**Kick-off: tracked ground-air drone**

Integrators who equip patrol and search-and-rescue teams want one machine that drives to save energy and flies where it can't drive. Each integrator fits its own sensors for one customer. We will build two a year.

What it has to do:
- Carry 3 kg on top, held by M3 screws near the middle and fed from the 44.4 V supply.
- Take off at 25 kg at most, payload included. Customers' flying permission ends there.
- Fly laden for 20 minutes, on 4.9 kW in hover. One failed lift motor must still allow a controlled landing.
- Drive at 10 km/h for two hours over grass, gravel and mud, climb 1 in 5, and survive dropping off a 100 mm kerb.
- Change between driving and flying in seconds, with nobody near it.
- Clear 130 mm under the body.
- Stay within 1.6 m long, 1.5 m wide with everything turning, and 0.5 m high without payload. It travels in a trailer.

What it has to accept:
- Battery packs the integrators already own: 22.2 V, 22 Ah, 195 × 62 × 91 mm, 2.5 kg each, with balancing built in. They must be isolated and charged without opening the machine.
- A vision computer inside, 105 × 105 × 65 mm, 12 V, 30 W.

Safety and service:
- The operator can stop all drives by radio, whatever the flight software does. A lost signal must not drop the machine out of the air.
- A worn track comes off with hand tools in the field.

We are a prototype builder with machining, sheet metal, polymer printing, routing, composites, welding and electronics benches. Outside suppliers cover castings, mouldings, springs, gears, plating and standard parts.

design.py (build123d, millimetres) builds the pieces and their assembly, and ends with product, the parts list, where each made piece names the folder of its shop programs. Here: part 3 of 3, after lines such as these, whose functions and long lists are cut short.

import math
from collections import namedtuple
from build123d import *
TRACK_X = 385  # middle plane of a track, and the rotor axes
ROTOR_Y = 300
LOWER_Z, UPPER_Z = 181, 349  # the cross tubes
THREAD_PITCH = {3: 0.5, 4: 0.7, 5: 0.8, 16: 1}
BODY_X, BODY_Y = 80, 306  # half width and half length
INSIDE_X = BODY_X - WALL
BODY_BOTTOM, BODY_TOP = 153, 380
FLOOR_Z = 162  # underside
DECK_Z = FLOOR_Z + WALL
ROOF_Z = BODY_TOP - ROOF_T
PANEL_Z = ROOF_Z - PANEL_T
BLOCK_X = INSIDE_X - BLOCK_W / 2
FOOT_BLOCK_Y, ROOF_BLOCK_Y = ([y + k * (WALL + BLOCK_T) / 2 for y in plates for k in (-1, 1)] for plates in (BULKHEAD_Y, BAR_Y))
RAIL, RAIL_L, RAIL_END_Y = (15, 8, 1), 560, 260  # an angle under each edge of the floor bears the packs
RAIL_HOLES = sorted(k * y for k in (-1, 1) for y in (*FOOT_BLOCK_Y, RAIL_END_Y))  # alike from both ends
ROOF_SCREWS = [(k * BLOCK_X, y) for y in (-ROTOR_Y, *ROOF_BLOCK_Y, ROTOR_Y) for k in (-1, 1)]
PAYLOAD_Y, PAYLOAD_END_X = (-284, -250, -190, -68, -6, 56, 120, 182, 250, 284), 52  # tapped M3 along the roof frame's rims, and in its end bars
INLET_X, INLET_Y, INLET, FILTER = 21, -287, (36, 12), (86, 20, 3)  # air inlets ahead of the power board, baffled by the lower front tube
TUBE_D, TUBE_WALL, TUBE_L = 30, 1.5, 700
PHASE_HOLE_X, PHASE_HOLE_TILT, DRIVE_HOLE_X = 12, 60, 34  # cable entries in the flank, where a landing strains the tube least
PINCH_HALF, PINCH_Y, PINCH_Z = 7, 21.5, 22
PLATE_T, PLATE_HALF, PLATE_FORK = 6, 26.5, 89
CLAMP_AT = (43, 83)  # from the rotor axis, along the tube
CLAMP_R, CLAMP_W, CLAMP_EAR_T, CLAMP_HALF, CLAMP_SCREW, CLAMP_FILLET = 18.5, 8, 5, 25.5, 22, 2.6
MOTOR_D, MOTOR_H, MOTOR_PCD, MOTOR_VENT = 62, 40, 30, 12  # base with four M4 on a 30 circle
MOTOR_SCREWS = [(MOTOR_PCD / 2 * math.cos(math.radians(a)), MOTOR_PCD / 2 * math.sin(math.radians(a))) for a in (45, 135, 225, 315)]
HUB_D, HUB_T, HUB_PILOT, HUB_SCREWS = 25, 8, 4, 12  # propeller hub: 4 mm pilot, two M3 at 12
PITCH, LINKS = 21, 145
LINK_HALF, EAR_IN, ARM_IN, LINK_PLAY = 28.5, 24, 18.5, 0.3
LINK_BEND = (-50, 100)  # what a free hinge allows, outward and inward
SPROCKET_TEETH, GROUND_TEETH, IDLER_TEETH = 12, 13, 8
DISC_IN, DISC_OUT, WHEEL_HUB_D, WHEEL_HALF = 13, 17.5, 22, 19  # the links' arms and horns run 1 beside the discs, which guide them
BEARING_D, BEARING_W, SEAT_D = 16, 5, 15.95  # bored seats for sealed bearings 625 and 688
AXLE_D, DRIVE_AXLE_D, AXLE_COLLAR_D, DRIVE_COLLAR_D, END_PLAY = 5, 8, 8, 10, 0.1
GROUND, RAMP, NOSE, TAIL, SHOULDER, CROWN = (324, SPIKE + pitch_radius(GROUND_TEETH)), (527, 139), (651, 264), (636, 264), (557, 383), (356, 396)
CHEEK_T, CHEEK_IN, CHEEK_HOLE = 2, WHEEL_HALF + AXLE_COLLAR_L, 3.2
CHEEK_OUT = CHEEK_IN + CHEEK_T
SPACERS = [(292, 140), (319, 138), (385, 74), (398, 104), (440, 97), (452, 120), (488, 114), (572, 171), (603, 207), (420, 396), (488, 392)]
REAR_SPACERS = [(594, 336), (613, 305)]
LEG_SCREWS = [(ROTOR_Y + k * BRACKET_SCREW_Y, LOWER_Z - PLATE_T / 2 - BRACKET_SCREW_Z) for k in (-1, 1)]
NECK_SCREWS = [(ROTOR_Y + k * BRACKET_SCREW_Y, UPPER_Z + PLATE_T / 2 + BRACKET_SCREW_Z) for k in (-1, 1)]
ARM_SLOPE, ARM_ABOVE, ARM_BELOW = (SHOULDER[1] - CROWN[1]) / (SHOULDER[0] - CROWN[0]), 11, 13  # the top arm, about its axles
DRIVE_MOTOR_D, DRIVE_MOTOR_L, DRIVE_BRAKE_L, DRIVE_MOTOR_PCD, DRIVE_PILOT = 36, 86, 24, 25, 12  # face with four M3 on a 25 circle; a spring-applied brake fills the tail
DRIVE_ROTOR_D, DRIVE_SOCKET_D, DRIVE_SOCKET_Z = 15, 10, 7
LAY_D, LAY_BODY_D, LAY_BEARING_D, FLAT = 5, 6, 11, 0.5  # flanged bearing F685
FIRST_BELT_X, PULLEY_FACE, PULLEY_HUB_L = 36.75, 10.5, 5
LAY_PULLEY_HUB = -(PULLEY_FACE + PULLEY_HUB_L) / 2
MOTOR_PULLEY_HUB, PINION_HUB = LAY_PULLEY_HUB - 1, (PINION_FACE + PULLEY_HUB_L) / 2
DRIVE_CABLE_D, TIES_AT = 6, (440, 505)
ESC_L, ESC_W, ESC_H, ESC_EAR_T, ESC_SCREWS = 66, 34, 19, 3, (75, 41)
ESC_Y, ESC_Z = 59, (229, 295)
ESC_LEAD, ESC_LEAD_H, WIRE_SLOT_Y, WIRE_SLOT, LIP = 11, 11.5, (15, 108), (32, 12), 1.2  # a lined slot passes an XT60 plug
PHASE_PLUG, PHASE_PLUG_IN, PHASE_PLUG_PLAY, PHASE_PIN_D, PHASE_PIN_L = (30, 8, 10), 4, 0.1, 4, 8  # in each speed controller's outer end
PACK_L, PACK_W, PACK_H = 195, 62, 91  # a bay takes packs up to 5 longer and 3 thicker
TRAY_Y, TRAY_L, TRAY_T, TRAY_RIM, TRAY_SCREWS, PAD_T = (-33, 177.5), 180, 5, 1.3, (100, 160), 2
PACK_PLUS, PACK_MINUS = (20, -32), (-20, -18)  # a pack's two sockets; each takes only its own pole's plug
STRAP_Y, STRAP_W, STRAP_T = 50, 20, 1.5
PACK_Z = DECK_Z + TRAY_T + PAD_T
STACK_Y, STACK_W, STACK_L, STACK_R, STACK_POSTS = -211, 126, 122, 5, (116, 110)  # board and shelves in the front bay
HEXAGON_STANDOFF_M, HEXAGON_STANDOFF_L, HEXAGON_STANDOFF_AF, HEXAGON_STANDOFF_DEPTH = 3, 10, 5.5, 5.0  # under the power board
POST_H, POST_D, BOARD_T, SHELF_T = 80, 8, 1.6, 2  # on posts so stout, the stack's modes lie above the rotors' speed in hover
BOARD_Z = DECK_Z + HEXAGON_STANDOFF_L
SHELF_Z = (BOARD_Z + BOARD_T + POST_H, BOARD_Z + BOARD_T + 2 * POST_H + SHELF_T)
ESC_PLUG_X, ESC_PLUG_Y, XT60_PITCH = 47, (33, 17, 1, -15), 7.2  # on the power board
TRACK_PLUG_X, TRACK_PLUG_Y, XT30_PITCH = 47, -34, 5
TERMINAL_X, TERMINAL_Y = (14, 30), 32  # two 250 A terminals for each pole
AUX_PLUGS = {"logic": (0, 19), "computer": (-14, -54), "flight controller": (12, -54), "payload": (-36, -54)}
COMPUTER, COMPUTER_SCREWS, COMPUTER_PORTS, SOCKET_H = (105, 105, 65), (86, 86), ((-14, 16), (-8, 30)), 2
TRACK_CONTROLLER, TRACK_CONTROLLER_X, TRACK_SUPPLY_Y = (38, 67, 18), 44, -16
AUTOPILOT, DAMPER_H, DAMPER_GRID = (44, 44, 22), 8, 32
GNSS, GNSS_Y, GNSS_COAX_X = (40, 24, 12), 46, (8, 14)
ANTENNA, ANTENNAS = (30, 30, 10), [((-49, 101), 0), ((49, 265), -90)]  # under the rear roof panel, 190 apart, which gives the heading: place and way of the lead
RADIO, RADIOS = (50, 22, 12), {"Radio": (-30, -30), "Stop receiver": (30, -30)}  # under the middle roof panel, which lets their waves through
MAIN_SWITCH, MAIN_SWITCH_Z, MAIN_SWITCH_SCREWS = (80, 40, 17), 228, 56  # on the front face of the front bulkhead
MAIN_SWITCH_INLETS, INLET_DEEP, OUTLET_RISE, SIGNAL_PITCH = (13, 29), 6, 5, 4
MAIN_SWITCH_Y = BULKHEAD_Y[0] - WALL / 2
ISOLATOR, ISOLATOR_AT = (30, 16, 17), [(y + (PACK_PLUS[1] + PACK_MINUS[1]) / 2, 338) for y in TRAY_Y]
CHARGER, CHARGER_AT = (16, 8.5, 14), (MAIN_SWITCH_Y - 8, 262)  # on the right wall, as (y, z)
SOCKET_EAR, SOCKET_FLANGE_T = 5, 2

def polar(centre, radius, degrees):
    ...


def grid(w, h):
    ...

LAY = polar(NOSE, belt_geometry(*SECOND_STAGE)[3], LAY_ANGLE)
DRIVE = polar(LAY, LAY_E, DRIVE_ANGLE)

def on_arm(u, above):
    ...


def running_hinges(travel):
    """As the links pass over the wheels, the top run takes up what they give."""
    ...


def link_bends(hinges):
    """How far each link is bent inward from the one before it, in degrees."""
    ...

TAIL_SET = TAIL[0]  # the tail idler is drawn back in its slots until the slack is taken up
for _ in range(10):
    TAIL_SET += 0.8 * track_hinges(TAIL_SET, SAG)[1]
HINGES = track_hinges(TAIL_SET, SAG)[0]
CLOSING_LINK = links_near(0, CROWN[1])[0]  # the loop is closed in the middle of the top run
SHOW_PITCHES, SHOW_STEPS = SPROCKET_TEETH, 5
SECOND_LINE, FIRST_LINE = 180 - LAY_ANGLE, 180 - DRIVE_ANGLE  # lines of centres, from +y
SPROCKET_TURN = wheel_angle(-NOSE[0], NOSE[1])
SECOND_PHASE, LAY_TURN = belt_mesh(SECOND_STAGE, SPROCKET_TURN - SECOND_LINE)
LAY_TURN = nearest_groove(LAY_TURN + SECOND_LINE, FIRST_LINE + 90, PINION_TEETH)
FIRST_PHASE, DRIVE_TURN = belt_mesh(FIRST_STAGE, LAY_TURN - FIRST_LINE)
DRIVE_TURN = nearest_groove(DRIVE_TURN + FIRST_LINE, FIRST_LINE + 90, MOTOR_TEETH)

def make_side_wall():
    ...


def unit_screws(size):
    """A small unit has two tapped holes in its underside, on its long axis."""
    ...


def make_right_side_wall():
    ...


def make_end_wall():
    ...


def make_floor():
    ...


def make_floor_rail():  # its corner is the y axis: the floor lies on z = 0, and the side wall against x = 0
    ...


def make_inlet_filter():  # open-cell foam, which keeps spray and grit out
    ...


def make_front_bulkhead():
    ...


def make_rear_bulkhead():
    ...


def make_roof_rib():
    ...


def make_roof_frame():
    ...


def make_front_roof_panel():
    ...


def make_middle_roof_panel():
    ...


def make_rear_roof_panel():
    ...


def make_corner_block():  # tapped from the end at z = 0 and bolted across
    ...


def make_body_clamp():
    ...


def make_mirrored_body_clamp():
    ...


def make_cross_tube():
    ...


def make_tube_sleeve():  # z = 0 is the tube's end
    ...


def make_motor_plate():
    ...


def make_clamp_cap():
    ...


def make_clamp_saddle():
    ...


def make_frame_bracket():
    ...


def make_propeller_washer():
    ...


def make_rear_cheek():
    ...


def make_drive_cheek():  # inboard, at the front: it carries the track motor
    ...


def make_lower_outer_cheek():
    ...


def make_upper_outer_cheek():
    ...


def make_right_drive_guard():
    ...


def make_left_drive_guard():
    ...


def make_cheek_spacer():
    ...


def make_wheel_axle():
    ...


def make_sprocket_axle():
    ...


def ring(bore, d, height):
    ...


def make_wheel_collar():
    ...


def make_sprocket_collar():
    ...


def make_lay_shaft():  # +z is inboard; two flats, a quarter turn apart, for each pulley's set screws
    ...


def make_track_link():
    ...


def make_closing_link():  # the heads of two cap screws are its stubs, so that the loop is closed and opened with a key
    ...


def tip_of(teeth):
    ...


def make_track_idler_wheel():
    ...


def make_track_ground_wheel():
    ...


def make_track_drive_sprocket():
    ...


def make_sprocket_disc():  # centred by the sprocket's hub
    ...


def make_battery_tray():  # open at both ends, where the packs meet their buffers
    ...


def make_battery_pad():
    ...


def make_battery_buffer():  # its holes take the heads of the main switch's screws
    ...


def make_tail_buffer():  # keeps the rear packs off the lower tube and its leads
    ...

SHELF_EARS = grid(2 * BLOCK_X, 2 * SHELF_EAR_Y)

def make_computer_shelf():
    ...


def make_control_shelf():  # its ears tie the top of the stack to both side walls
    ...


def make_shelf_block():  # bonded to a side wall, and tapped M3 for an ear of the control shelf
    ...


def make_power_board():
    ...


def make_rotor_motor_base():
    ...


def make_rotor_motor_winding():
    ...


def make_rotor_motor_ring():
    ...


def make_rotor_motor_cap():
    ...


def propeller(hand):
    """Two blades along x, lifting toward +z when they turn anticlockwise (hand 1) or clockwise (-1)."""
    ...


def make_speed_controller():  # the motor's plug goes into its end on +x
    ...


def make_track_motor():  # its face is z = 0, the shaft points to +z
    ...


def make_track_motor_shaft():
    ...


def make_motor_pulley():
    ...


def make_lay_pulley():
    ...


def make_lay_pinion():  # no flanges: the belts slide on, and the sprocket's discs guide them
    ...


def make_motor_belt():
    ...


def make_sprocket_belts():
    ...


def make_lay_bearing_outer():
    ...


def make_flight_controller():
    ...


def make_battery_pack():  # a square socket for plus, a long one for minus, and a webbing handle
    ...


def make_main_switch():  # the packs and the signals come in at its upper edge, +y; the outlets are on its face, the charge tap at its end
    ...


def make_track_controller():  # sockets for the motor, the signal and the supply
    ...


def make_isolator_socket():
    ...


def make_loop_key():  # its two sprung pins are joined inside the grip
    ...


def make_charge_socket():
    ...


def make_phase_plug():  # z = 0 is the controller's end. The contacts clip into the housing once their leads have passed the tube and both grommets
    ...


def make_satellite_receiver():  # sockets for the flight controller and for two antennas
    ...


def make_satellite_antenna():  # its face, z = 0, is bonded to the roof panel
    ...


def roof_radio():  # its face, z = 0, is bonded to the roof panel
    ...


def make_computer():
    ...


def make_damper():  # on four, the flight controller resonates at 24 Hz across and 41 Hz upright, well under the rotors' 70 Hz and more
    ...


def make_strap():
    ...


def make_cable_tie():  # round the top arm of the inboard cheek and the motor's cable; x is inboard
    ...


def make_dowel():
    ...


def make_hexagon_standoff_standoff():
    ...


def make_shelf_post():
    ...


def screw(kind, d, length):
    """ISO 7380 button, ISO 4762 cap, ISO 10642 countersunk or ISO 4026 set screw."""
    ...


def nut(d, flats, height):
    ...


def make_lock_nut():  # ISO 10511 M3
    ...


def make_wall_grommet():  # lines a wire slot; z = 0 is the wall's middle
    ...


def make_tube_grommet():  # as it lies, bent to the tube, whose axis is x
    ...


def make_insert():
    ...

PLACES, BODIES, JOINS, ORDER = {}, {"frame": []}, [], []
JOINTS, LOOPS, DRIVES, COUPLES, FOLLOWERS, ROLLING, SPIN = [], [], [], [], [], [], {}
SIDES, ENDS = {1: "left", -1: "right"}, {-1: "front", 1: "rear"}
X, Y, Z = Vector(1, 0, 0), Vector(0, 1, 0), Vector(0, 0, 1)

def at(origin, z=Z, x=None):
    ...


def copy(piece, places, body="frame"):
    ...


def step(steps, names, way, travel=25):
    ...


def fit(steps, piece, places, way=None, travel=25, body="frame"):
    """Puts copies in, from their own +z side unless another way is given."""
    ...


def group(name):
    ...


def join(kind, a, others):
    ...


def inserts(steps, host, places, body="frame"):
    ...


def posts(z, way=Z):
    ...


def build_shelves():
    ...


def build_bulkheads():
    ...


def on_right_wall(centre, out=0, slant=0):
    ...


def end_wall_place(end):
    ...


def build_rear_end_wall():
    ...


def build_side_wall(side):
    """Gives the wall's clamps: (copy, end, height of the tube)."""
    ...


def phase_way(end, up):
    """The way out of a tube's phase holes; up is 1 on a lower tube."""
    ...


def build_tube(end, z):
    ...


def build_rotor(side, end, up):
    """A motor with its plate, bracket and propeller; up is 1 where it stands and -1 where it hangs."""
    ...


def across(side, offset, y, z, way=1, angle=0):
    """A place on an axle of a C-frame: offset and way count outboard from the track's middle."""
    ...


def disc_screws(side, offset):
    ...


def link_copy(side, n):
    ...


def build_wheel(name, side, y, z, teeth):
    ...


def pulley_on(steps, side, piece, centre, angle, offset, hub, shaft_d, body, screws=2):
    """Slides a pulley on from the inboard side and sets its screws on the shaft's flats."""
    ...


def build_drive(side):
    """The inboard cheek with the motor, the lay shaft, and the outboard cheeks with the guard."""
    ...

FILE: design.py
def build_corner(side, end):
    """A C-frame with its wheels and its two rotors."""
    corner, front = f"{ENDS[end]} {SIDES[side]}", end < 0
    rotors = [build_rotor(side, end, up) for up in (1, -1)]
    axles = {f"{corner} crown idler": CROWN, f"{corner} shoulder idler": SHOULDER, f"{corner} ramp idler": RAMP, f"{corner} ground wheel": GROUND}
    for name, (u, z) in axles.items():
        build_wheel(name, side, end * u, z, GROUND_TEETH if (u, z) == GROUND else IDLER_TEETH)
    tip, (tip_y, tip_z) = (f"{SIDES[side]} sprocket", (-NOSE[0], NOSE[1])) if front else (f"{SIDES[side]} tail idler", (TAIL_SET, TAIL[1]))
    sprocket = build_wheel(tip, side, tip_y, tip_z, SPROCKET_TEETH if front else IDLER_TEETH)
    spacers = SPACERS if front else SPACERS + REAR_SPACERS
    rear_cheek = lambda way: [at((side * (TRACK_X + way * (CHEEK_IN + CHEEK_T / 2)) - CHEEK_T / 2, 0, 0), X, Y)]
    pinion = build_drive(side) if front else None
    steps = group(f"{corner} frame")
    sliding = [SHOULDER, (TAIL_SET, TAIL[1])]
    held = [*zip(rotors, (LEG_SCREWS, NECK_SCREWS)), *(("@" + name, [axle]) for name, axle in {**axles, tip: (abs(tip_y), tip_z)}.items())]

    def screws(way, points):
        spots = lambda washer=0: [across(side, way * (CHEEK_OUT + washer), end * u, z, way) for u, z in points]
        if points == [NOSE]:
            fit(steps, "Washer M5", spots())
            fit(steps, "Button screw M5x12", spots(1))
        elif points[0] in sliding:
            fit(steps, "Washer M3", spots())
            fit(steps, "Button screw M3x8", spots(0.5))
        else:
            fit(steps, "Spacer screw" if points[0] in spacers else "Button screw M3x8", spots())

    if front:
        step(steps, [f"@{SIDES[side]} drive cheek"], X)
    else:
        fit(steps, "Rear cheek", rear_cheek(-1))
    for u, z in spacers:  # each part is screwed to the inboard cheek before the next is taken up
        fit(steps, "Cheek spacer", [across(side, 0, end * u, z)], travel=60)
        screws(-1, [(u, z)])
    for part, points in held:
        step(steps, [part], X * side, 60)
        screws(-1, points)
    name, on_line = SIDES[side], lambda angle: Vector(0, *polar((0, 0), 1, angle))
    if front:
        step(steps, [f"@{name} lay shaft"], X * side, 70)
        [second] = fit(steps, "Sprocket belts", [at((side * TRACK_X, tip_y, tip_z), X, on_line(SECOND_LINE))], X * side, 45)
        fit(steps, "Sprocket disc", [across(side, DISC_IN, tip_y, tip_z, angle=SPROCKET_TURN)], body=tip)
        fit(steps, "Button screw M3x8", disc_screws(side, DISC_OUT), body=tip)
        step(steps, [f"@{name} guard"], X * side, 50)
    else:
        fit(steps, "Rear cheek", rear_cheek(1), X * side)
    for points in [*(points for _, points in held), spacers]:
        screws(1, points)
    if not front:
        return
    small = pulley_on(steps, side, "Motor pulley", DRIVE, DRIVE_TURN, FIRST_BELT_X, MOTOR_PULLEY_HUB, LAY_D, f"{name} track motor", screws=1)
    [first] = copy("Motor belt", [at((side * (TRACK_X - FIRST_BELT_X), -LAY[0], LAY[1]), X, on_line(FIRST_LINE))])
    steps.append({"put": [first], "in_place": "wound"})  # hung slack over the small pulley's flange; the large pulley then slides into it
    large = pulley_on(steps, side, "Lay pulley", LAY, LAY_TURN, FIRST_BELT_X, LAY_PULLEY_HUB, LAY_D, f"{name} lay shaft")
    COUPLES.append({"follows": f"{name} lay shaft", "drive": tip, "between": [pinion, sprocket], "belt": second})
    COUPLES.append({"follows": f"{name} track motor", "drive": f"{name} lay shaft", "between": [small, large], "belt": first})


def build_body():
    """Gives the four tubes by end and height."""
    for k, y in enumerate(TRAY_Y):
        steps = group(f"tray {k + 1}")
        [tray] = fit(steps, "Battery tray", [at((0, y, DECK_Z))])
        inserts(steps, tray, [at((u, y + v, DECK_Z), -Z) for u, v in grid(*TRAY_SCREWS)])
        join("glue", tray, fit(steps, "Battery pad", [at((0, y, DECK_Z + TRAY_T))]))
        straps = copy("Battery strap", [at((0, y + v, DECK_Z + STRAP_T + 0.5)) for v in (-STRAP_Y, STRAP_Y)])
        steps.append({"put": straps, "in_place": "threaded"})  # they lie open until the packs are in
        for piece in (tray, f"Battery pack-{k + 1}", f"Battery pack-{k + 3}"):
            join("tie", piece, straps)  # drawn tight and closed by hook and loop
    build_bulkheads()
    build_rear_end_wall()
    clamps = {side: build_side_wall(side) for side in SIDES}
    tubes = {(end, z): build_tube(end, z) for end in ENDS for z in (LOWER_Z, UPPER_Z)}

    steps = group("body")
    [floor] = fit(steps, "Floor", [at((0, 0, FLOOR_Z))])
    rails = fit(steps, "Floor rail", [at((side * INSIDE_X, 0, FLOOR_Z), -Z, X * -side) for side in SIDES])
    under_rail, bolted = FLOOR_Z - RAIL[2], [(x, y) for x in (-BLOCK_X, BLOCK_X) for y in RAIL_HOLES if y not in FOOT_BLOCK_Y]
    fit(steps, "Button screw M3x8", [at((x, y, under_rail), -Z) for x, y in bolted])
    fit(steps, "Lock nut M3", [at((x, y, DECK_Z)) for x, y in bolted])
    join("glue", floor, fit(steps, "Inlet filter", [at((0, INLET_Y, DECK_Z))]))
    fit(steps, "Standoff M3x10", posts(DECK_Z))
    fit(steps, "Button screw M3x5", posts(FLOOR_Z, -Z))
    fit(steps, "Power board", [at((0, STACK_Y, BOARD_Z))])
    fit(steps, "Standoff M3x80", posts(SHELF_Z[0] - POST_H))
    step(steps, ["@tray 1", "@tray 2"], Z)
    fit(steps, "Button screw M3x5", [at((u, y + v, FLOOR_Z), -Z) for y in TRAY_Y for u, v in grid(*TRAY_SCREWS)])
    step(steps, ["@front bulkhead", "@rear bulkhead"], Z, 220)
    fit(steps, "Button screw M3x8", [at((x, y, under_rail), -Z) for x in (-BLOCK_X, BLOCK_X) for y in FOOT_BLOCK_Y])
    step(steps, ["@right wall"], -X, 50)
    fit(steps, "End wall", [end_wall_place(-1)], X, 170)
    step(steps, ["@rear end wall", "@roof rib"], X, 170)
    step(steps, ["@left wall"], X, 50)
    for side, wall, rail in zip(SIDES, ("Side wall-1", "Right side wall-1"), rails):  # the tabs only locate the walls
        blocks = [f"Corner block-{k}" for k, place in enumerate(PLACES["Corner block"], 1) if place.position.X * side > 0]
        join("glue", wall, [rail, "Front bulkhead-1", "Rear bulkhead-1", "End wall-1", "End wall-2", *blocks])
    step(steps, [f"@{ENDS[end]} {'upper' if z == UPPER_Z else 'lower'} tube" for end, z in tubes], X, TUBE_L / 2 + BODY_X + 20)
    for end in ENDS:
        fit(steps, "Cap screw M3x14", [at((side * (INSIDE_X - PINCH_Z), end * (ROTOR_Y + PINCH_HALF), z), Y * end) for side in SIDES for z in (LOWER_Z - PINCH_Y, UPPER_Z + PINCH_Y)])
    for side in SIDES:
        for clamp, end, z in clamps[side]:
            join("clamp", clamp, [tubes[end, z]])
    for (end, z), tube in tubes.items():
        entries = [(PHASE_HOLE_X, phase_way(end, 1 if z == LOWER_Z else -1))] + [(DRIVE_HOLE_X, Y)] * ((end, z) == (-1, UPPER_Z))
        for x, way in entries:
            join("snap", tube, fit(steps, "Tube grommet", [at((side * x, end * ROTOR_Y, z), way) for side in SIDES], travel=7))
    return tubes


def link_name(side, n):
    return f"{SIDES[side]} link {n + 1}"


def carried_at(n):
    """The hinge that carries a link: from the first link, a track runs both ways to where its loop is closed."""
    return n if n < CLOSING_LINK else (n + 1) % LINKS


def build_track(side):
    """An endless chain, whose first link travels along the lower run as the ground wheel rolls over it."""
    bodies, pin, bends = [link_name(side, n) for n in range(LINKS)], lambda n: [side * TRACK_X, *HINGES[n]], link_bends(HINGES)
    runs = [Vector(0, b[0] - a[0], b[1] - a[1]) / PITCH for a, b in zip(HINGES, HINGES[1:] + HINGES[:1])]
    places, links = [at(tuple(pin(n)), X.cross(runs[n]), X) for n in range(LINKS)], [link_copy(side, n) for n in range(LINKS)]
    for n, place in enumerate(places):
        copy("Closing link" if n == CLOSING_LINK else "Track link", [place], bodies[n])
    closing, ends = f"{SIDES[side]} closing link", [at(Vector(*pin(CLOSING_LINK)) + X * k * (EAR_IN - LINK_PLAY), X * k) for k in (-1, 1)]
    steps = group(closing)
    step(steps, [links[CLOSING_LINK]], Z)
    for end in ends:
        inserts(steps, links[CLOSING_LINK], [end], bodies[CLOSING_LINK])
    for n in range(LINKS):  # with the idlers slid in, from the middle of the top run backward, each link's ears are pressed from outside over the stubs of the link ahead
        here = (CLOSING_LINK - 1 - n) % LINKS
        step(ORDER, ["@" + closing if here == CLOSING_LINK else links[here]], runs[here].cross(X), 20)
        if n:
            join("snap", links[here], [links[(here + 1) % LINKS]])
    for end in ends:
        fit(ORDER, "Cap screw M3x5", [end], travel=15, body=bodies[CLOSING_LINK])
    ground_wheel = f"front {SIDES[side]} ground wheel"
    JOINTS.append({"name": bodies[0], "type": "slide", "on": "frame", "moves": bodies[0], "at": pin(0), "axis": [0, 1, 0], "range": [0, 2 * GROUND[0] - PITCH]})
    # Its crossbar lies in the seat at the wheel's foot; the links behind it follow through the mesh, one to a tooth
    COUPLES.append({"follows": bodies[0], "drive": ground_wheel, "ratio": PITCH * GROUND_TEETH / 360, "between": [links[0], dict(ROLLING)[ground_wheel]]})
    for n in range(1, LINKS):
        way = 1 if n < CLOSING_LINK else -1
        JOINTS.append({"name": bodies[n], "type": "hinge", "on": bodies[(n - way) % LINKS], "moves": bodies[n], "at": pin(carried_at(n)), "axis": [way, 0, 0],
                       "range": [round(limit - bends[carried_at(n)]) for limit in LINK_BEND], "limp": True})
    LOOPS.append({"between": bodies[CLOSING_LINK - 1 : CLOSING_LINK + 1], "at": pin(CLOSING_LINK), "axis": [1, 0, 0]})


def driving(seconds):
    """The sprockets draw both tracks round."""
    drawn, count, steps, held = link_bends(HINGES), SHOW_PITCHES * SHOW_STEPS, [], [0] * LINKS
    for k in range(1, count + 1):
        pitches = k / SHOW_STEPS
        bent = [round(now - before, 4) for now, before in zip(link_bends(running_hinges(pitches * PITCH)), drawn)]
        move = {"roll": round(pitches / GROUND_TEETH * math.tau * tip_of(GROUND_TEETH), 4)}
        for side in SIDES:
            move[f"{SIDES[side]} sprocket"] = round(pitches / SPROCKET_TEETH * 360, 4)
            move.update({link_name(side, n): bent[h] for n in range(1, LINKS) if bent[h := carried_at(n)] != held[h]})
        steps.append({"move": move, "seconds": seconds / count, "steady": True})
        held = bent
    return steps


def build_robot():
    tubes = build_body()
    build_shelves()
    for side in SIDES:
        for end in ENDS:
            build_corner(side, end)
    steps = group("middle roof panel")
    [panel] = fit(steps, "Middle roof panel", [at((0, 0, PANEL_Z))])
    for piece, centre in RADIOS.items():
        join("glue", panel, fit(steps, piece, [at((*centre, PANEL_Z), -Z, Y)]))
    steps = group("rear roof panel")
    [panel] = fit(steps, "Rear roof panel", [at((0, 0, PANEL_Z))])
    join("glue", panel, fit(steps, "Satellite antenna", [at((*centre, PANEL_Z), -Z, Vector(*polar((0, 0), 1, way))) for centre, way in ANTENNAS]))
    ORDER.append({"put": ["@body"]})
    for side in SIDES:  # cords draw the motors' long leads through the tubes as each frame goes on
        step(ORDER, [f"@{ENDS[end]} {SIDES[side]} frame" for end in ENDS], X * side, 80)
    for z, up in ((LOWER_Z, 1), (UPPER_Z, -1)):
        spots = [(side * (TRACK_X - x), end) for side in SIDES for x in CLAMP_AT for end in ENDS]
        for piece, fastener, way, travel in (("Clamp saddle", "Cap screw M3x22", -up, 25), ("Clamp cap", "Lock nut M3", up, 16)):
            for name, (_, end) in zip(fit(ORDER, piece, [at((x, end * ROTOR_Y, z), X, Y * way) for x, end in spots], Z * way, 14), spots):
                join("clamp", name, [tubes[end, z]])
            fit(ORDER, fastener, [at((x, end * ROTOR_Y + k * CLAMP_SCREW, z + way * (PLATE_T / 2 + CLAMP_EAR_T)), Z * way) for x, end in spots for k in (-1, 1)], travel=travel)
    for k, (side, end, z) in enumerate(((side, end, z) for side in SIDES for end in ENDS for z in ESC_Z), 1):
        place = at((side * (BODY_X + ESC_LEAD_H), end * (ESC_Y + ESC_L / 2), z), Y * end, Z * end * side)
        join("press", f"Speed controller-{k}", fit(ORDER, "Phase plug", [place], travel=PHASE_PLUG_IN + PHASE_PIN_L + 2))
    step(ORDER, ["@computer shelf"], Z, 130)  # the shelves go in once the front bay has been wired from above
    fit(ORDER, "Standoff M3x80", posts(SHELF_Z[1] - POST_H))
    step(ORDER, ["@control shelf"], Z, 50)
    fit(ORDER, "Button screw M3x6", posts(SHELF_Z[1] + SHELF_T))
    fit(ORDER, "Button screw M3x8", [at((x, STACK_Y + y, SHELF_Z[1] + SHELF_T)) for x, y in SHELF_EARS])
    for k, side in enumerate(SIDES):
        arm = Vector(0, -1, ARM_SLOPE).normalized()
        ties = copy("Cable tie", [at((side * (TRACK_X - CHEEK_OUT), -u, on_arm(u, (ARM_ABOVE - ARM_BELOW) / 2)[1]), arm, X * -side) for u in TIES_AT])
        ORDER.append({"put": ties, "in_place": "tied"})
        join("tie", f"Drive cheek-{k + 1}", ties)
        build_track(side)
    fit(ORDER, "Battery pack", [at((-PACK_W / 2, y, PACK_Z)) for y in TRAY_Y], travel=220)
    fit(ORDER, "Battery pack", [at((PACK_W / 2, y, PACK_Z)) for y in TRAY_Y], travel=220)
    fit(ORDER, "Front roof panel", [at((0, 0, PANEL_Z))])
    step(ORDER, ["@middle roof panel", "@rear roof panel"], Z)
    fit(ORDER, "Roof frame", [at((0, 0, ROOF_Z))])
    fit(ORDER, "Roof screw", [at((x, y, BODY_TOP)) for x, y in ROOF_SCREWS])
    for k, centre in enumerate(ISOLATOR_AT, 1):
        join("press", f"Isolator socket-{k}", fit(ORDER, "Loop key", [on_right_wall(centre, SOCKET_FLANGE_T)], travel=15))


# ================================================================ wiring
def lead(d, finish, corners):
    """A cable through these corners, each rounded to a little over three diameters."""
    points = [Vector(c) for c in corners]
    ways = [(b - a).normalized() for a, b in zip(points, points[1:])]
    through = [(points[0], ways[0])]
    for corner, before, after in zip(points[1:], ways, ways[1:]):
        back = 3.1 * d * math.tan(math.radians(before.get_angle(after)) / 2)
        through += [(p, way) for p, way in ((corner - before * back, before), (corner + after * back, after)) if (p - through[-1][0]).length > 1]
    if (points[-1] - through[-1][0]).length < 1:
        through.pop()
    through.append((points[-1], ways[-1]))
    return {"d": d, "finish": finish, "through": [["frame", [round(v, 2) for v in p], [round(v, 4) for v in way]] for p, way in through]}


def rotor_leads(side, end, up):
    """Supply and signal to one speed controller, and the motor's three phases, which run in one piece through the tube to their plug."""
    z, tube_z, number = (ESC_Z[0], LOWER_Z, 2 + (end > 0)) if up > 0 else (ESC_Z[1], UPPER_Z, end > 0)
    outside, out, leads = side * (BODY_X + ESC_LEAD_H), phase_way(end, up), []
    plug = end * (ESC_Y + ESC_L / 2 + PHASE_PLUG[2] - PHASE_PLUG_IN)
    for k in (-1, 0, 1):
        h, level, inside = z - up * k * ESC_LEAD, tube_z + up * (29 - 3.5 * k), side * (INSIDE_X - 6.5)
        hole = Vector(side * (PHASE_HOLE_X + k * 3.2), end * ROTOR_Y, tube_z)
        over = hole + out * (TUBE_D / 2 + 5.5)
        wall = [(outside, plug, h), (outside, end * WIRE_SLOT_Y[1], h), (inside, end * WIRE_SLOT_Y[1], h), (inside, end * 215, h), (inside, end * 262, level), (inside, over.Y, level)]
        tube = [(side * x, end * (ROTOR_Y - k * 3.2), tube_z + up * 8) for x in (40, TRACK_X - MOTOR_D / 2)]
        leads.append(lead(3, "black rubber", [*wall, (over.X, over.Y, level), over, hole + out * k * 3.2, *tube]))
    inside, plug_y, pad_z = side * (INSIDE_X - 9.8), STACK_Y + ESC_PLUG_Y[number], BOARD_Z + BOARD_T
    into = lambda x, h: [(outside, end * (ESC_Y - ESC_L / 2), h), (outside, end * WIRE_SLOT_Y[0], h), (x, end * WIRE_SLOT_Y[0], h)]
    for k, finish, plug_x in ((1, "red rubber", side * ESC_PLUG_X), (-1, "black rubber", side * (ESC_PLUG_X + XT60_PITCH))):
        h = z + k * end * ESC_LEAD
        way = into(inside, h)
        if end > 0:  # the rear controller's pair passes between the front one's leads
            way += [(inside, -2, h), (inside, -22, h := (h + z) / 2)]
        x, y = inside - side * 4 * (end < 0), plug_y - 2 * k * end
        down = [(inside, STACK_Y + 43, h), (plug_x, plug_y, h)] if up > 0 else [(inside, STACK_Y + 60, h), (x, y, h), (x, y, pad_z + 65), (plug_x, plug_y, pad_z + 35)]
        leads.append(lead(3.5, finish, [*way, *down, (plug_x, plug_y, pad_z)]))
    x, y, top = side * (INSIDE_X - (11.5 if end > 0 else 9.2)), STACK_Y + 15 - 6 * number, SHELF_Z[1] + 26
    return leads + [lead(2, "white plastic", [*into(x, z), (x, y, z), (x, y, top), (side * AUTOPILOT[0] / 2, y, top)])]


def track_leads(side):
    deck, pad_z, leads = SHELF_Z[1] + SHELF_T, BOARD_Z + BOARD_T, []
    for k, finish in ((0, "red rubber"), (1, "black rubber")):
        x, y = side * (TRACK_PLUG_X + k * XT30_PITCH), STACK_Y + TRACK_PLUG_Y
        rise, top = (side * (STACK_W / 2 + 4), STACK_Y + TRACK_SUPPLY_Y + (k - 0.5) * XT30_PITCH), deck + TRACK_CONTROLLER[2]
        plug = (side * TRACK_CONTROLLER_X, rise[1])
        leads.append(lead(2.5, finish, [(x, y, pad_z), (x, y, pad_z + 25), (*rise, pad_z + 55), (*rise, top + 10), (*plug, top + 10), (*plug, top)]))
    y = STACK_Y - AUTOPILOT[1] / 2
    leads.append(lead(1.5, "white plastic", [(side * 16, y, deck + 26), (side * 16, y - 7, deck + 26), (side * 32, y - 7, deck + 26), (side * 32, y - 7, deck + TRACK_CONTROLLER[2])]))
    x, middle = side * (TRACK_X - CHEEK_OUT - DRIVE_CABLE_D / 2 - 0.3), (ARM_ABOVE - ARM_BELOW) / 2
    arm = [(x, -u, z) for u, z in ((ROTOR_Y, UPPER_Z + 3), (ROTOR_Y + 12, UPPER_Z + 34), on_arm(CROWN[0], -8), on_arm(TIES_AT[0] - 10, middle), on_arm(TIES_AT[1] + 14, middle))]
    bow = (x - side * 6, -540, 350)  # it leaves the cheek clear of its edge
    entry = [(side * DRIVE_HOLE_X, STACK_Y - TRACK_CONTROLLER[1] / 2, UPPER_Z), (side * DRIVE_HOLE_X, -ROTOR_Y, UPPER_Z), (side * 220, -ROTOR_Y, UPPER_Z), (side * 260, -ROTOR_Y, UPPER_Z + 3)]
    socket = [(side * (TRACK_X - CHEEK_IN + DRIVE_SOCKET_Z), *polar((-DRIVE[0], DRIVE[1]), r, FIRST_LINE - 45)) for r in (35, DRIVE_MOTOR_D / 2)]
    return leads + [lead(DRIVE_CABLE_D, "black rubber", [*entry, *arm, bow, *socket])]


def supply_leads():
    pack_top, pad_z, leads = PACK_Z + PACK_H, BOARD_Z + BOARD_T, []
    inlet_y, inlet_z, outlet_y, outlet_z = MAIN_SWITCH_Y - INLET_DEEP, MAIN_SWITCH_Z + MAIN_SWITCH[1] / 2, MAIN_SWITCH_Y - MAIN_SWITCH[2], MAIN_SWITCH_Z + OUTLET_RISE
    riser = lambda side, tray, socket, z: [(side * PACK_W / 2 + socket[0], tray + socket[1], h) for h in (pack_top, z)]
    for tray, (_, z) in zip(TRAY_Y, ISOLATOR_AT):  # two packs in series in each bay: the left one's minus, through a loop key, to the right one's plus
        for side, socket, finish in ((1, PACK_MINUS, "black rubber"), (-1, PACK_PLUS, "red rubber")):
            leads.append(lead(6, finish, [*riser(side, tray, socket, z), (ISOLATOR[2] - BODY_X, tray + socket[1], z)]))
    for side, socket, finish in ((1, PACK_PLUS, "red rubber"), (-1, PACK_MINUS, "black rubber")):  # the left pack's plus and the right pack's minus go to the main switch
        inlet = lambda x, z: [(side * x, inlet_y, z), (side * x, inlet_y, inlet_z)]
        low, high, wall = pack_top + 39, pack_top + 56, side * (INSIDE_X - 10)
        leads.append(lead(6, finish, [*riser(side, TRAY_Y[0], socket, low), *inlet(MAIN_SWITCH_INLETS[0], low)]))
        leads.append(lead(6, finish, [*riser(side, TRAY_Y[1], socket, high), (wall, 110, high), (wall, -85, high), *inlet(MAIN_SWITCH_INLETS[1], high)]))
        for u in TERMINAL_X:
            leads.append(lead(7, finish, [(side * u, outlet_y, outlet_z), (side * u, STACK_Y + TERMINAL_Y, outlet_z), (side * u, STACK_Y + TERMINAL_Y, pad_z)]))
        (y, z), x, pole = CHARGER_AT, 2 * side - 53, side * XT60_PITCH / 2
        leads.append(lead(3.5, finish, [(CHARGER[2] - BODY_X, y, z + pole), (x, y, z + pole), (x, y, MAIN_SWITCH_Z + pole), (-MAIN_SWITCH[0] / 2, y, MAIN_SWITCH_Z + pole)]))
    x, y = AUX_PLUGS["logic"]
    return leads + [lead(4, "black rubber", [(x, outlet_y, outlet_z), (x, STACK_Y + y, outlet_z), (x, STACK_Y + y, pad_z)])]


def control_leads():
    pad_z, deck, leads = BOARD_Z + BOARD_T, SHELF_Z[1] + SHELF_T, []
    switch = lambda k, z: [(k * SIGNAL_PITCH, MAIN_SWITCH_Y - INLET_DEEP, h) for h in (z, MAIN_SWITCH_Z + MAIN_SWITCH[1] / 2)]
    radio = lambda name, ahead=0: (RADIOS[name][0], RADIOS[name][1] - RADIO[0] / 2 - ahead, PANEL_Z - RADIO[2] / 2)
    # The stop receiver has a lead of its own to the main switch's cut and start inputs
    leads.append(lead(3, "grey plastic", [radio("Stop receiver"), radio("Stop receiver", 20), (0, -100, 328), *switch(0, 328)]))
    front, rear, top, gap = STACK_Y - AUTOPILOT[1] / 2, STACK_Y + AUTOPILOT[1] / 2, deck + 22, STACK_Y - STACK_L / 2 - 6
    port_y, (power_z, data_z), data_x = STACK_Y - COMPUTER[1] / 2, [SHELF_Z[0] + SHELF_T + z for _, z in COMPUTER_PORTS], COMPUTER_PORTS[1][0]
    x, y = AUX_PLUGS["computer"]
    leads.append(lead(4, "black rubber", [(x, STACK_Y + y, pad_z), (x, STACK_Y + y, pad_z + 30), (x, gap, pad_z + 60), (x, gap, power_z), (x, port_y, power_z)]))
    x, y = AUX_PLUGS["flight controller"]
    leads.append(lead(3, "black rubber", [(x, STACK_Y + y, pad_z), (x, STACK_Y + y, pad_z + 30), (x, gap, pad_z + 60), (x, gap, top), (x, front, top)]))
    leads.append(lead(3, "grey plastic", [(data_x, front, top), (data_x, gap, top), (data_x, gap, data_z), (data_x, port_y, data_z)]))
    # The flight controller reads the main switch's current sensor, the satellite receiver and the radio, each by a four-core lead: 5 V, ground and two signals
    leads.append(lead(2, "grey plastic", [(SIGNAL_PITCH, rear, top), *switch(1, top)]))
    leads.append(lead(3, "grey plastic", [(0, rear, top), (0, STACK_Y + GNSS_Y, top), (0, STACK_Y + GNSS_Y, deck + GNSS[2])]))
    bow = [(-30, -152, 355), (-30, -125, 352), (-40, -100, 340)]
    leads.append(lead(2, "grey plastic", [(-SIGNAL_PITCH, rear, top), (-SIGNAL_PITCH, rear + 11, top), *bow, radio("Radio", 15), radio("Radio")]))
    # The stop receiver tells the flight controller of a lost signal by a two-core lead: link and ground
    bow, plug = [(30, -152, 355), (30, -122, 355), (44, -90, 345)], [Vector(radio("Stop receiver", ahead)) + X * 3 for ahead in (15, 0)]
    leads.append(lead(2, "grey plastic", [(2 * SIGNAL_PITCH, rear, top), (2 * SIGNAL_PITCH, rear + 11, top), *bow, *plug]))
    z, wall, socket_z = PANEL_Z - ANTENNA[2] / 2, INSIDE_X - 4, deck + GNSS[2] / 2
    for (centre, way), x, y, level in zip(ANTENNAS, GNSS_COAX_X, (101, 160), (341, 345)):  # they hang clear of the panel, which lifts far enough to unplug them
        socket, bow = polar(centre, ANTENNA[0] / 2, way), polar(centre, ANTENNA[0] / 2 + 60, way)
        leads.append(lead(2.5, "black plastic", [(*socket, z), (*bow, z), (wall, y, level), (wall, -72 - x, level), (x, -116 - x, socket_z), (x, STACK_Y + GNSS_Y + GNSS[1] / 2, socket_z)]))
    return leads


def tapped(points, d, z0, z1, male=False):
    return [{"male": male, "d": d, "pitch": THREAD_PITCH[d], "from": [x, y, z0], "to": [x, y, z1]} for x, y in points]


def made(name, material, finish):
    return {name: {"folder": name.lower().replace(" ", "_"), "material": material, "finish": finish}}


def bought(what, material, finish, grams, **more):
    return {"bought": what, "material": material, "finish": finish, "grams": grams, **more}


def set_screw_threads(bore, hub_d, z, screws):
    return [{"male": False, "d": 3, "pitch": 0.5, "from": [x * bore / 2, y * bore / 2, z], "to": [x * hub_d / 2, y * hub_d / 2, z]} for x, y in ((1, 0), (0, 1))[:screws]]


def copies(piece, shape):
    return [place * shape for place in PLACES[piece]]


if __name__ == "__main__":
    build_robot()
    assembly = Compound(children=[
        *copies("Side wall", make_side_wall()),  # Side wall
        *copies("Right side wall", make_right_side_wall()),  # Right side wall
        *copies("End wall", make_end_wall()),  # End wall
        *copies("Floor", make_floor()),  # Floor
        *copies("Floor rail", make_floor_rail()),  # Floor rail
        *copies("Inlet filter", make_inlet_filter()),  # Inlet filter
        *copies("Front bulkhead", make_front_bulkhead()),  # Front bulkhead
        *copies("Rear bulkhead", make_rear_bulkhead()),  # Rear bulkhead
        *copies("Roof rib", make_roof_rib()),  # Roof rib
        *copies("Roof frame", make_roof_frame()),  # Roof frame
        *copies("Front roof panel", make_front_roof_panel()),  # Front roof panel
        *copies("Middle roof panel", make_middle_roof_panel()),  # Middle roof panel
        *copies("Rear roof panel", make_rear_roof_panel()),  # Rear roof panel
        *copies("Corner block", make_corner_block()),  # Corner block
        *copies("Body clamp", make_body_clamp()),  # Body clamp
        *copies("Mirrored body clamp", make_mirrored_body_clamp()),  # Mirrored body clamp
        *copies("Cross tube", make_cross_tube()),  # Cross tube
        *copies("Tube sleeve", make_tube_sleeve()),  # Tube sleeve
        *copies("Motor plate", make_motor_plate()),  # Motor plate
        *copies("Clamp cap", make_clamp_cap()),  # Clamp cap
        *copies("Clamp saddle", make_clamp_saddle()),  # Clamp saddle

        *copies("Frame bracket", make_frame_bracket()),  # Frame bracket
        *copies("Propeller washer", make_propeller_washer()),  # Propeller washer
        *copies("Rear cheek", make_rear_cheek()),  # Rear cheek
        *copies("Drive cheek", make_drive_cheek()),  # Drive cheek
        *copies("Lower outer cheek", make_lower_outer_cheek()),  # Lower outer cheek
        *copies("Upper outer cheek", make_upper_outer_cheek()),  # Upper outer cheek
        *copies("Left drive guard", make_left_drive_guard()),  # Left drive guard
        *copies("Right drive guard", make_right_drive_guard()),  # Right drive guard
        *copies("Cheek spacer", make_cheek_spacer()),  # Cheek spacer
        *copies("Wheel axle", make_wheel_axle()),  # Wheel axle
        *copies("Sprocket axle", make_sprocket_axle()),  # Sprocket axle
        *copies("Wheel collar", make_wheel_collar()),  # Wheel collar
        *copies("Sprocket collar", make_sprocket_collar()),  # Sprocket collar
        *copies("Lay shaft", make_lay_shaft()),  # Lay shaft
        *copies("Track idler wheel", make_track_idler_wheel()),  # Track idler wheel
        *copies("Track ground wheel", make_track_ground_wheel()),  # Track ground wheel
        *copies("Track drive sprocket", make_track_drive_sprocket()),  # Track drive sprocket
        *copies("Sprocket disc", make_sprocket_disc()),  # Sprocket disc
        *copies("Track link", make_track_link()),  # Track link
        *copies("Closing link", make_closing_link()),  # Closing link
        *copies("Battery tray", make_battery_tray()),  # Battery tray
        *copies("Battery pad", make_battery_pad()),  # Battery pad
        *copies("Battery buffer", make_battery_buffer()),  # Battery buffer
        *copies("Tail buffer", make_tail_buffer()),  # Tail buffer
        *copies("Shelf block", make_shelf_block()),  # Shelf block
        *copies("Computer shelf", make_computer_shelf()),  # Computer shelf
        *copies("Control shelf", make_control_shelf()),  # Control shelf
        *copies("Power board", make_power_board()),  # Power board
        *copies("Rotor motor base", make_rotor_motor_base()),  # Rotor motor base
        *copies("Rotor motor winding", make_rotor_motor_winding()),  # Rotor motor winding
        *copies("Rotor motor ring", make_rotor_motor_ring()),  # Rotor motor ring
        *copies("Rotor motor cap", make_rotor_motor_cap()),  # Rotor motor cap
        *copies("Speed controller", make_speed_controller()),  # Speed controller
        *copies("Track motor", make_track_motor()),  # Track motor
        *copies("Track motor shaft", make_track_motor_shaft()),  # Track motor shaft
        *copies("Motor pulley", make_motor_pulley()),  # Motor pulley
        *copies("Lay pulley", make_lay_pulley()),  # Lay pulley
        *copies("Lay pinion", make_lay_pinion()),  # Lay pinion
        *copies("Motor belt", make_motor_belt()),  # Motor belt
        *copies("Sprocket belts", make_sprocket_belts()),  # Sprocket belts
        *copies("Computer", make_computer()),  # Computer
        *copies("Damper", make_damper()),  # Damper
        *copies("Cable tie", make_cable_tie()),  # Cable tie
        *copies("Isolator socket", make_isolator_socket()),  # Isolator socket
        *copies("Loop key", make_loop_key()),  # Loop key
        *copies("Charge socket", make_charge_socket()),  # Charge socket
        *copies("Phase plug", make_phase_plug()),  # Phase plug
        *copies("Dowel pin", make_dowel()),  # Dowel pin
        *copies("Wall grommet", make_wall_grommet()),  # Wall grommet
        *copies("Tube grommet", make_tube_grommet()),  # Tube grommet
        *copies("Lock nut M3", make_lock_nut()),  # Lock nut M3
        *copies("Insert", make_insert()),  # Insert
        *copies("Anticlockwise propeller", propeller(1)),  # Anticlockwise propeller
        *copies("Clockwise propeller", propeller(-1)),  # Clockwise propeller
        *copies("Wheel bearing outer ring", ring(8.6, BEARING_D, BEARING_W)),  # Wheel bearing outer ring
        *copies("Wheel bearing inner ring", ring(AXLE_D, 8.5, BEARING_W)),  # Wheel bearing inner ring
        *copies("Sprocket bearing outer ring", ring(10.7, BEARING_D, BEARING_W)),  # Sprocket bearing outer ring
        *copies("Sprocket bearing inner ring", ring(DRIVE_AXLE_D, 10.6, BEARING_W)),  # Sprocket bearing inner ring
        *copies("Lay bearing outer ring", make_lay_bearing_outer()),  # Lay bearing outer ring
        *copies("Lay bearing inner ring", ring(LAY_D, 6.9, BEARING_W)),  # Lay bearing inner ring
        *copies("Battery pack", make_battery_pack()),  # Battery pack
        *copies("Battery strap", make_strap()),  # Battery strap
        *copies("Main switch", make_main_switch()),  # Main switch
        *copies("Flight controller", make_flight_controller()),  # Flight controller
        *copies("Track controller", make_track_controller()),  # Track controller
        *copies("Radio", roof_radio()),  # Radio
        *copies("Stop receiver", roof_radio()),  # Stop receiver
        *copies("Satellite receiver", make_satellite_receiver()),  # Satellite receiver
        *copies("Satellite antenna", make_satellite_antenna()),  # Satellite antenna
        *copies("Standoff M3x10", make_hexagon_standoff_standoff()),  # Standoff M3x10
        *copies("Standoff M3x80", make_shelf_post()),  # Standoff M3x80
        *copies("Nut M3", nut(3, 5.5, 2.4)),  # Nut M3
        *copies("Thin nut M3", nut(3, 5.5, 1.5)),  # Thin nut M3
        *copies("Washer M3", ring(3.2, 7, 0.5)),  # Washer M3
        *copies("Washer M5", ring(5.3, 10, 1)),  # Washer M5
        *copies("Set screw M3x4", screw("ISO4026", 3, 4)),  # Set screw M3x4
        *copies("Spacer screw", screw("ISO7380", 3, 8)),  # Spacer screw
        *copies("Propeller screw", screw("ISO4762", 3, 16)),  # Propeller screw
        *copies("Roof screw", screw("ISO10642", 3, 10)),  # Roof screw
        *copies("Button screw M3x5", screw("ISO7380", 3, 5)),  # Button screw M3x5
        *copies("Button screw M3x6", screw("ISO7380", 3, 6)),  # Button screw M3x6
        *copies("Button screw M3x8", screw("ISO7380", 3, 8)),  # Button screw M3x8
        *copies("Button screw M3x10", screw("ISO7380", 3, 10)),  # Button screw M3x10
        *copies("Button screw M5x12", screw("ISO7380", 5, 12)),  # Button screw M5x12
        *copies("Cap screw M3x5", screw("ISO4762", 3, 5)),  # Cap screw M3x5
        *copies("Cap screw M3x8", screw("ISO4762", 3, 8)),  # Cap screw M3x8
        *copies("Cap screw M3x14", screw("ISO4762", 3, 14)),  # Cap screw M3x14
        *copies("Cap screw M3x22", screw("ISO4762", 3, 22)),  # Cap screw M3x22
        *copies("Cap screw M3x25", screw("ISO4762", 3, 25)),  # Cap screw M3x25
        *copies("Cap screw M4x16", screw("ISO4762", 4, 16)),  # Cap screw M4x16
    ])

    CARBON, GREEN = "#1b1b1d plastic", "#8fdc14 plastic"
    ROTOR_MOTOR = "brushless outrunner motor 62 x 40, 180 KV, 44 V, 25 A, 40 A peak"
    TRACK_MOTOR = "brushless motor 36 x 86 with Hall sensors and a spring-applied brake, 190 KV, 44 V, 300 W, 0.32 N m, 0.64 peak; brake 0.3 N m, released by 24 V 6 W"
    LAY_BEARING = "flanged ball bearing F685-2RS 5 x 11 x 5"
    SHOW_SPIN = 1440
    product = {
        "name": "HUUVER hybrid tracked octocopter",
        "yearly": 2,
        "pieces": {
            **{k: v for name in ("Roof frame", "Front roof panel", "Middle roof panel", "Rear roof panel", "Computer shelf", "Control shelf") for k, v in made(name, "phenolic laminate", CARBON).items()},
            **{k: v for name in ("Side wall", "Right side wall", "Floor", "Roof rib", "Cross tube", "Motor plate", "Rear cheek", "Drive cheek", "Lower outer cheek", "Upper outer cheek")
               for k, v in made(name, "aluminium 7075-T6", "black anodised").items()},
            **{k: v for name in ("End wall", "Front bulkhead", "Rear bulkhead") for k, v in made(name, "aluminium 5052-H32", "black anodised").items()},
            **made("Floor rail", "aluminium 6063-T6", "black anodised"),
            **{k: v for name in ("Corner block", "Shelf block", "Tube sleeve", "Clamp cap", "Clamp saddle", "Frame bracket", "Propeller washer", "Wheel collar", "Sprocket collar") for k, v in made(name, "aluminium 6061-T6", "aluminium").items()},
            **made("Cheek spacer", "aluminium 6061-T6", "black anodised"),
            **{k: v for name in ("Wheel axle", "Sprocket axle") for k, v in made(name, "stainless steel 303", "stainless steel").items()},
            **made("Lay shaft", "stainless steel 420", "stainless steel"),
            **{k: v for name in ("Track link", "Closing link", "Body clamp", "Mirrored body clamp", "Left drive guard", "Right drive guard") for k, v in made(name, "PA12", GREEN).items()},
            **{k: v for name in ("Track idler wheel", "Track ground wheel", "Track drive sprocket", "Sprocket disc", "Battery tray") for k, v in made(name, "PA12", "black plastic").items()},
            **{k: v for name in ("Battery pad", "Battery buffer", "Tail buffer", "Inlet filter") for k, v in made(name, "foam", "black foam").items()},
            **made("Power board", "FR4", "green"),
            "Rotor motor base": bought(ROTOR_MOTOR, "aluminium 7075", "aluminium", 55, threads=tapped(MOTOR_SCREWS, 4, 0, 6.5)),
            "Rotor motor winding": bought(ROTOR_MOTOR, "copper on silicon steel", "copper", 130),
            "Rotor motor ring": bought(ROTOR_MOTOR, "steel and magnets", "blackened steel", 75),
            "Rotor motor cap": bought(ROTOR_MOTOR, "aluminium 7075", "aluminium", 40, threads=tapped([(-HUB_SCREWS / 2, 0), (HUB_SCREWS / 2, 0)], 3, MOTOR_H, MOTOR_H - 7)),
            "Anticlockwise propeller": bought("carbon propeller 22.4 x 6.6 inch, anticlockwise", "carbon fibre", "#70747e plastic", 56),
            "Clockwise propeller": bought("carbon propeller 22.4 x 6.6 inch, clockwise", "carbon fibre", "#70747e plastic", 56),
            "Speed controller": bought("brushless speed controller 60 A, 12S, with a keyed motor socket", "aluminium", "black anodised", 74),
            "Track motor": bought(TRACK_MOTOR, "aluminium and copper", "black anodised", 320, threads=tapped([polar((0, 0), DRIVE_MOTOR_PCD / 2, a) for a in (45, 135, 225, 315)], 3, 0, -6)),
            "Track motor shaft": bought(TRACK_MOTOR, "steel", "steel", 70),
            "Motor pulley": bought("timing pulley T5, 12 teeth, 10 mm belt, bore 5", "aluminium 6061", "aluminium", 8.6, threads=set_screw_threads(LAY_D, 13, MOTOR_PULLEY_HUB, 1)),
            "Lay pulley": bought("timing pulley T5, 30 teeth, 10 mm belt, bore 5, five-spoke", "aluminium 6061", "aluminium", 27, threads=set_screw_threads(LAY_D, 15, LAY_PULLEY_HUB, 2)),
            "Lay pinion": bought("timing pulley GT3, 3 mm pitch, 15 teeth, 25.5 wide, no flanges, bore 6", "aluminium 6061", "aluminium", 9, threads=set_screw_threads(LAY_BODY_D, 14, PINION_HUB, 2)),
            "Motor belt": bought("timing belt T5, 10 wide, endless, 185 long, 37 teeth", "rubber", "grey rubber", 4.4, flexible=True),
            "Sprocket belts": bought("matched pair of timing belts GT3, 3 mm pitch, 10 wide, endless, 243 long, 81 teeth", "rubber", "black rubber", 12, flexible=True),
            "Wheel bearing outer ring": {"bought": "BEARING 625"},
            "Wheel bearing inner ring": {"bought": "BEARING 625"},
            "Sprocket bearing outer ring": {"bought": "BEARING 688"},
            "Sprocket bearing inner ring": {"bought": "BEARING 688"},
            "Lay bearing outer ring": bought(LAY_BEARING, "bearing steel", "steel", 1.4),
            "Lay bearing inner ring": bought(LAY_BEARING, "bearing steel", "steel", 0.7),
            "Battery pack": bought("lithium-polymer battery pack 22.2 V 22 Ah 25C, with protection and balancing board, thermistor and handle", "lithium polymer", "dark grey plastic", 2500),
            "Battery strap": bought("hook-and-loop battery strap 20 x 560", "fabric", "black fabric", 9, flexible=True),
            "Main switch": bought("anti-spark solid-state main switch 60 V 400 A, with fuse, current sensor, a cut input that latches it off, a start input and two unswitched fused taps", "aluminium", "black anodised", 120,
                                  threads=tapped([(-MAIN_SWITCH_SCREWS / 2, 0), (MAIN_SWITCH_SCREWS / 2, 0)], 3, 0, 6)),
            "Isolator socket": bought("two-pole panel socket, 10 mm contacts, 60 V 200 A, 400 A peak", "PA6", "black plastic", 30),
            "Loop key": bought("shorting plug, 10 mm sprung contacts, 60 V 200 A, 400 A peak", "PA6", "black plastic", 32),
            "Charge socket": bought("panel socket XT60 with dust cap, 60 V 30 A", "PA6", "black plastic", 7),
            "Phase plug": bought("keyed three-pole plug, 4 mm sprung clip-in contacts, 60 A peak", "PA6", "black plastic", 7),
            "Computer": bought("embedded graphics computer with cooler and fan, 12 V 30 W", "aluminium", "dark grey paint", 630, threads=tapped(grid(*COMPUTER_SCREWS), 3, 0, 6)),
            "Flight controller": bought("flight controller with inertial sensors and barometer, 5 V 3 W", "ABS", "orange plastic", 73, threads=tapped(grid(DAMPER_GRID, DAMPER_GRID), 3, 0, 6)),
            "Track controller": bought("sensored brushless motor controller 60 V 20 A, with a 24 V brake output and a relay that shorts the windings when it is off", "aluminium", "black anodised", 80, threads=tapped(unit_screws(TRACK_CONTROLLER), 3, 0, 6)),
            "Radio": bought("telemetry and control radio 2.4 GHz with built-in antenna, 5 V 1 W", "ABS", "grey plastic", 25),
            "Stop receiver": bought("radio emergency stop receiver 868 MHz with built-in antenna, stop and start contacts that hold on a lost signal, and a link output, 9 to 60 V 0.5 W", "ABS", "yellow plastic", 25),
            "Satellite receiver": bought("dual-antenna satellite navigation receiver for position and heading, 5 V 1 W", "ABS", "grey plastic", 20, threads=tapped(unit_screws(GNSS), 3, 0, 6)),
            "Satellite antenna": bought("active satellite patch antenna 30 x 30, self-adhesive, fed through its coaxial lead", "ceramic", "black plastic", 25),
            "Damper": bought("silicone gel buffer mount 8 x 8 M3, stud and tapped hole, 1.2 N/mm along and 0.4 N/mm across", "silicone", "blue rubber", 1.5,
                             threads=tapped([(0, 0)], 3, 0, 4.6) + tapped([(0, 0)], 3, DAMPER_H, DAMPER_H + 4.5, male=True)),
            "Standoff M3x10": bought("hexagon standoff M3 x 10, female-female, 5.5 across flats, brass", "brass", "brass", 1.76,
                                     threads=tapped([(0, 0)], 3, 0, HEXAGON_STANDOFF_DEPTH) + tapped([(0, 0)], 3, HEXAGON_STANDOFF_L, HEXAGON_STANDOFF_DEPTH)),
            "Standoff M3x80": bought("male-female round standoff M3 x 80 + 6, 8 across, with spanner flats, aluminium", "aluminium", "aluminium", 10.8,
                                     threads=tapped([(0, 0)], 3, POST_H, POST_H - 10) + tapped([(0, 0)], 3, 0, -6, male=True)),
            "Cable tie": bought("cable tie 4.8 x 200, nylon, 220 N", "PA6", "black plastic", 0.4, flexible=True),
            "Wall grommet": bought("oval rubber grommet for a 32 x 12 slot, 1 mm panel", "rubber", "black rubber", 0.9, flexible=True),
            "Tube grommet": bought("rubber grommet 14 x 10, bent to a 30 mm tube", "rubber", "black rubber", 1.06, flexible=True),
            "Insert": {"bought": "INSERT M3x4"},
            "Dowel pin": {"bought": "ISO2338 3x10"},
            # Every screw without a lock nut, but for the roof's, goes in with medium threadlocker
            "Lock nut M3": {"bought": "ISO10511 M3", "finish": "stainless steel"},
            "Nut M3": {"bought": "ISO4032 M3"},
            "Thin nut M3": {"bought": "ISO4035 M3"},
            "Washer M3": {"bought": "ISO7089 M3"},
            "Washer M5": {"bought": "ISO7089 M5"},
            "Set screw M3x4": {"bought": "ISO4026 M3x4"},
            "Spacer screw": {"bought": "ISO7380 M3x8", "material": "stainless steel", "finish": "blackened steel"},
            "Propeller screw": {"bought": "ISO4762 M3x16", "material": "stainless steel", "finish": "blackened steel"},
            "Roof screw": {"bought": "ISO10642 M3x10", "material": "stainless steel", "finish": "blackened steel"},
            **{f"Button screw {size}": {"bought": f"ISO7380 {size}", "finish": "stainless steel"} for size in ("M3x5", "M3x6", "M3x8", "M3x10", "M5x12")},
            **{f"Cap screw {size}": {"bought": f"ISO4762 {size}", "finish": "stainless steel"} for size in ("M3x5", "M3x8", "M3x14", "M3x22", "M3x25", "M4x16")},
        },
        "bodies": BODIES,
        "joins": JOINS,
        "joints": JOINTS,
        "loops": LOOPS,
        "couples": COUPLES,
        "followers": FOLLOWERS,  # the passing crossbars turn the idlers
        "drives": DRIVES,
        "rolls": {"along": [0, -1, 0], "wheels": ROLLING},  # the ground wheels roll on the track, which lies on the floor and which the sprockets drive
        "balances": True,
        # A payload is screwed to the roof frame's tapped holes, near the middle of the rotors; its lead goes in above the upper front tube.
        # One that covers the rear roof panel carries the satellite antennas on masts of its own
        "tools": [{"on": "Roof frame-1", "at": [0, PAYLOAD_Y[3], BODY_TOP], "payload_kg": 3}],
        # Supply:
        #   44.4 V, 110 A in hover with the payload (1.1 N m a rotor at 4400 rpm), 350 A peak: in each bay two packs in series through a loop key, which isolates them from outside, by 10 mm2 leads
        #     -> fused 400 A main switch -> two 16 mm2 leads and two 250 A terminals a pole -> power board. The charge socket hangs on a 30 A tap ahead of the switch.
        #   Logic, 44.4 V from a 10 A tap ahead of the switch -> power board, and there a slow-blow fuse for each of: 12 V, 3 A -> computer; 5 V, 3 A, and a 5 V, 2.4 A backup
        #     -> flight controller -> radio, satellite receiver and its two antennas (0.9 A in all); 44.4 V, 3 A -> the payload's plug.
        #   Each rotor motor (40 A peak): XT60 plug on the power board -> its 60 A speed controller -> three-pole plug -> three 2.5 mm2 phase leads inside its tube; a white signal lead from the flight controller.
        #   Each track motor (13 A peak), its Hall sensors and its brake: 15 A fuse and XT30 plug -> its track controller -> one sleeved cable through the upper front tube -> the motor's socket; a white signal lead.
        #   The stop button is on the operator's own transmitter, as nobody comes near the robot while it moves. Its receiver is wired straight to the main switch's cut input, and takes its 44.4 V from the logic tap through the same lead.
        #   The button opens the switch, whatever the flight controller does: all drives stop, the tracks brake on their shorted windings and are held by their spring brakes, and the logic stays on.
        #   A lost signal leaves the switch as it is, so that the robot doesn't fall. The receiver's link output goes by a grey lead to the flight controller,
        #     which then stops the tracks, or returns and lands, and doesn't arm without the link; a broken lead reads as a lost signal.
        #   The switch stays open until that transmitter starts it, so releasing the button or plugging in a key makes no drive live.
        "cables": [c for side in SIDES for end in ENDS for up in (1, -1) for c in rotor_leads(side, end, up)] + [c for side in SIDES for c in track_leads(side)] + supply_leads() + control_leads(),
        "order": ORDER,
        "show": [*driving(3), {"move": {name: hand * SHOW_SPIN for name, hand in SPIN.items()}, "seconds": 3, "steady": True}],
        "carries": [{"on": ["Roof frame-1"], "newtons": 30}],
        "spec": {"grams": 24400, "size": [None, 1370, None], "volts": 44.4, "watts": 4900, "run_hours": 0.33,
                 "loads": [{"on": "Rotor motor base-1", "newtons": 85, "way": [0, 0, 1]}, {"joint": "left sprocket", "newton_metres": 6}]},
    }
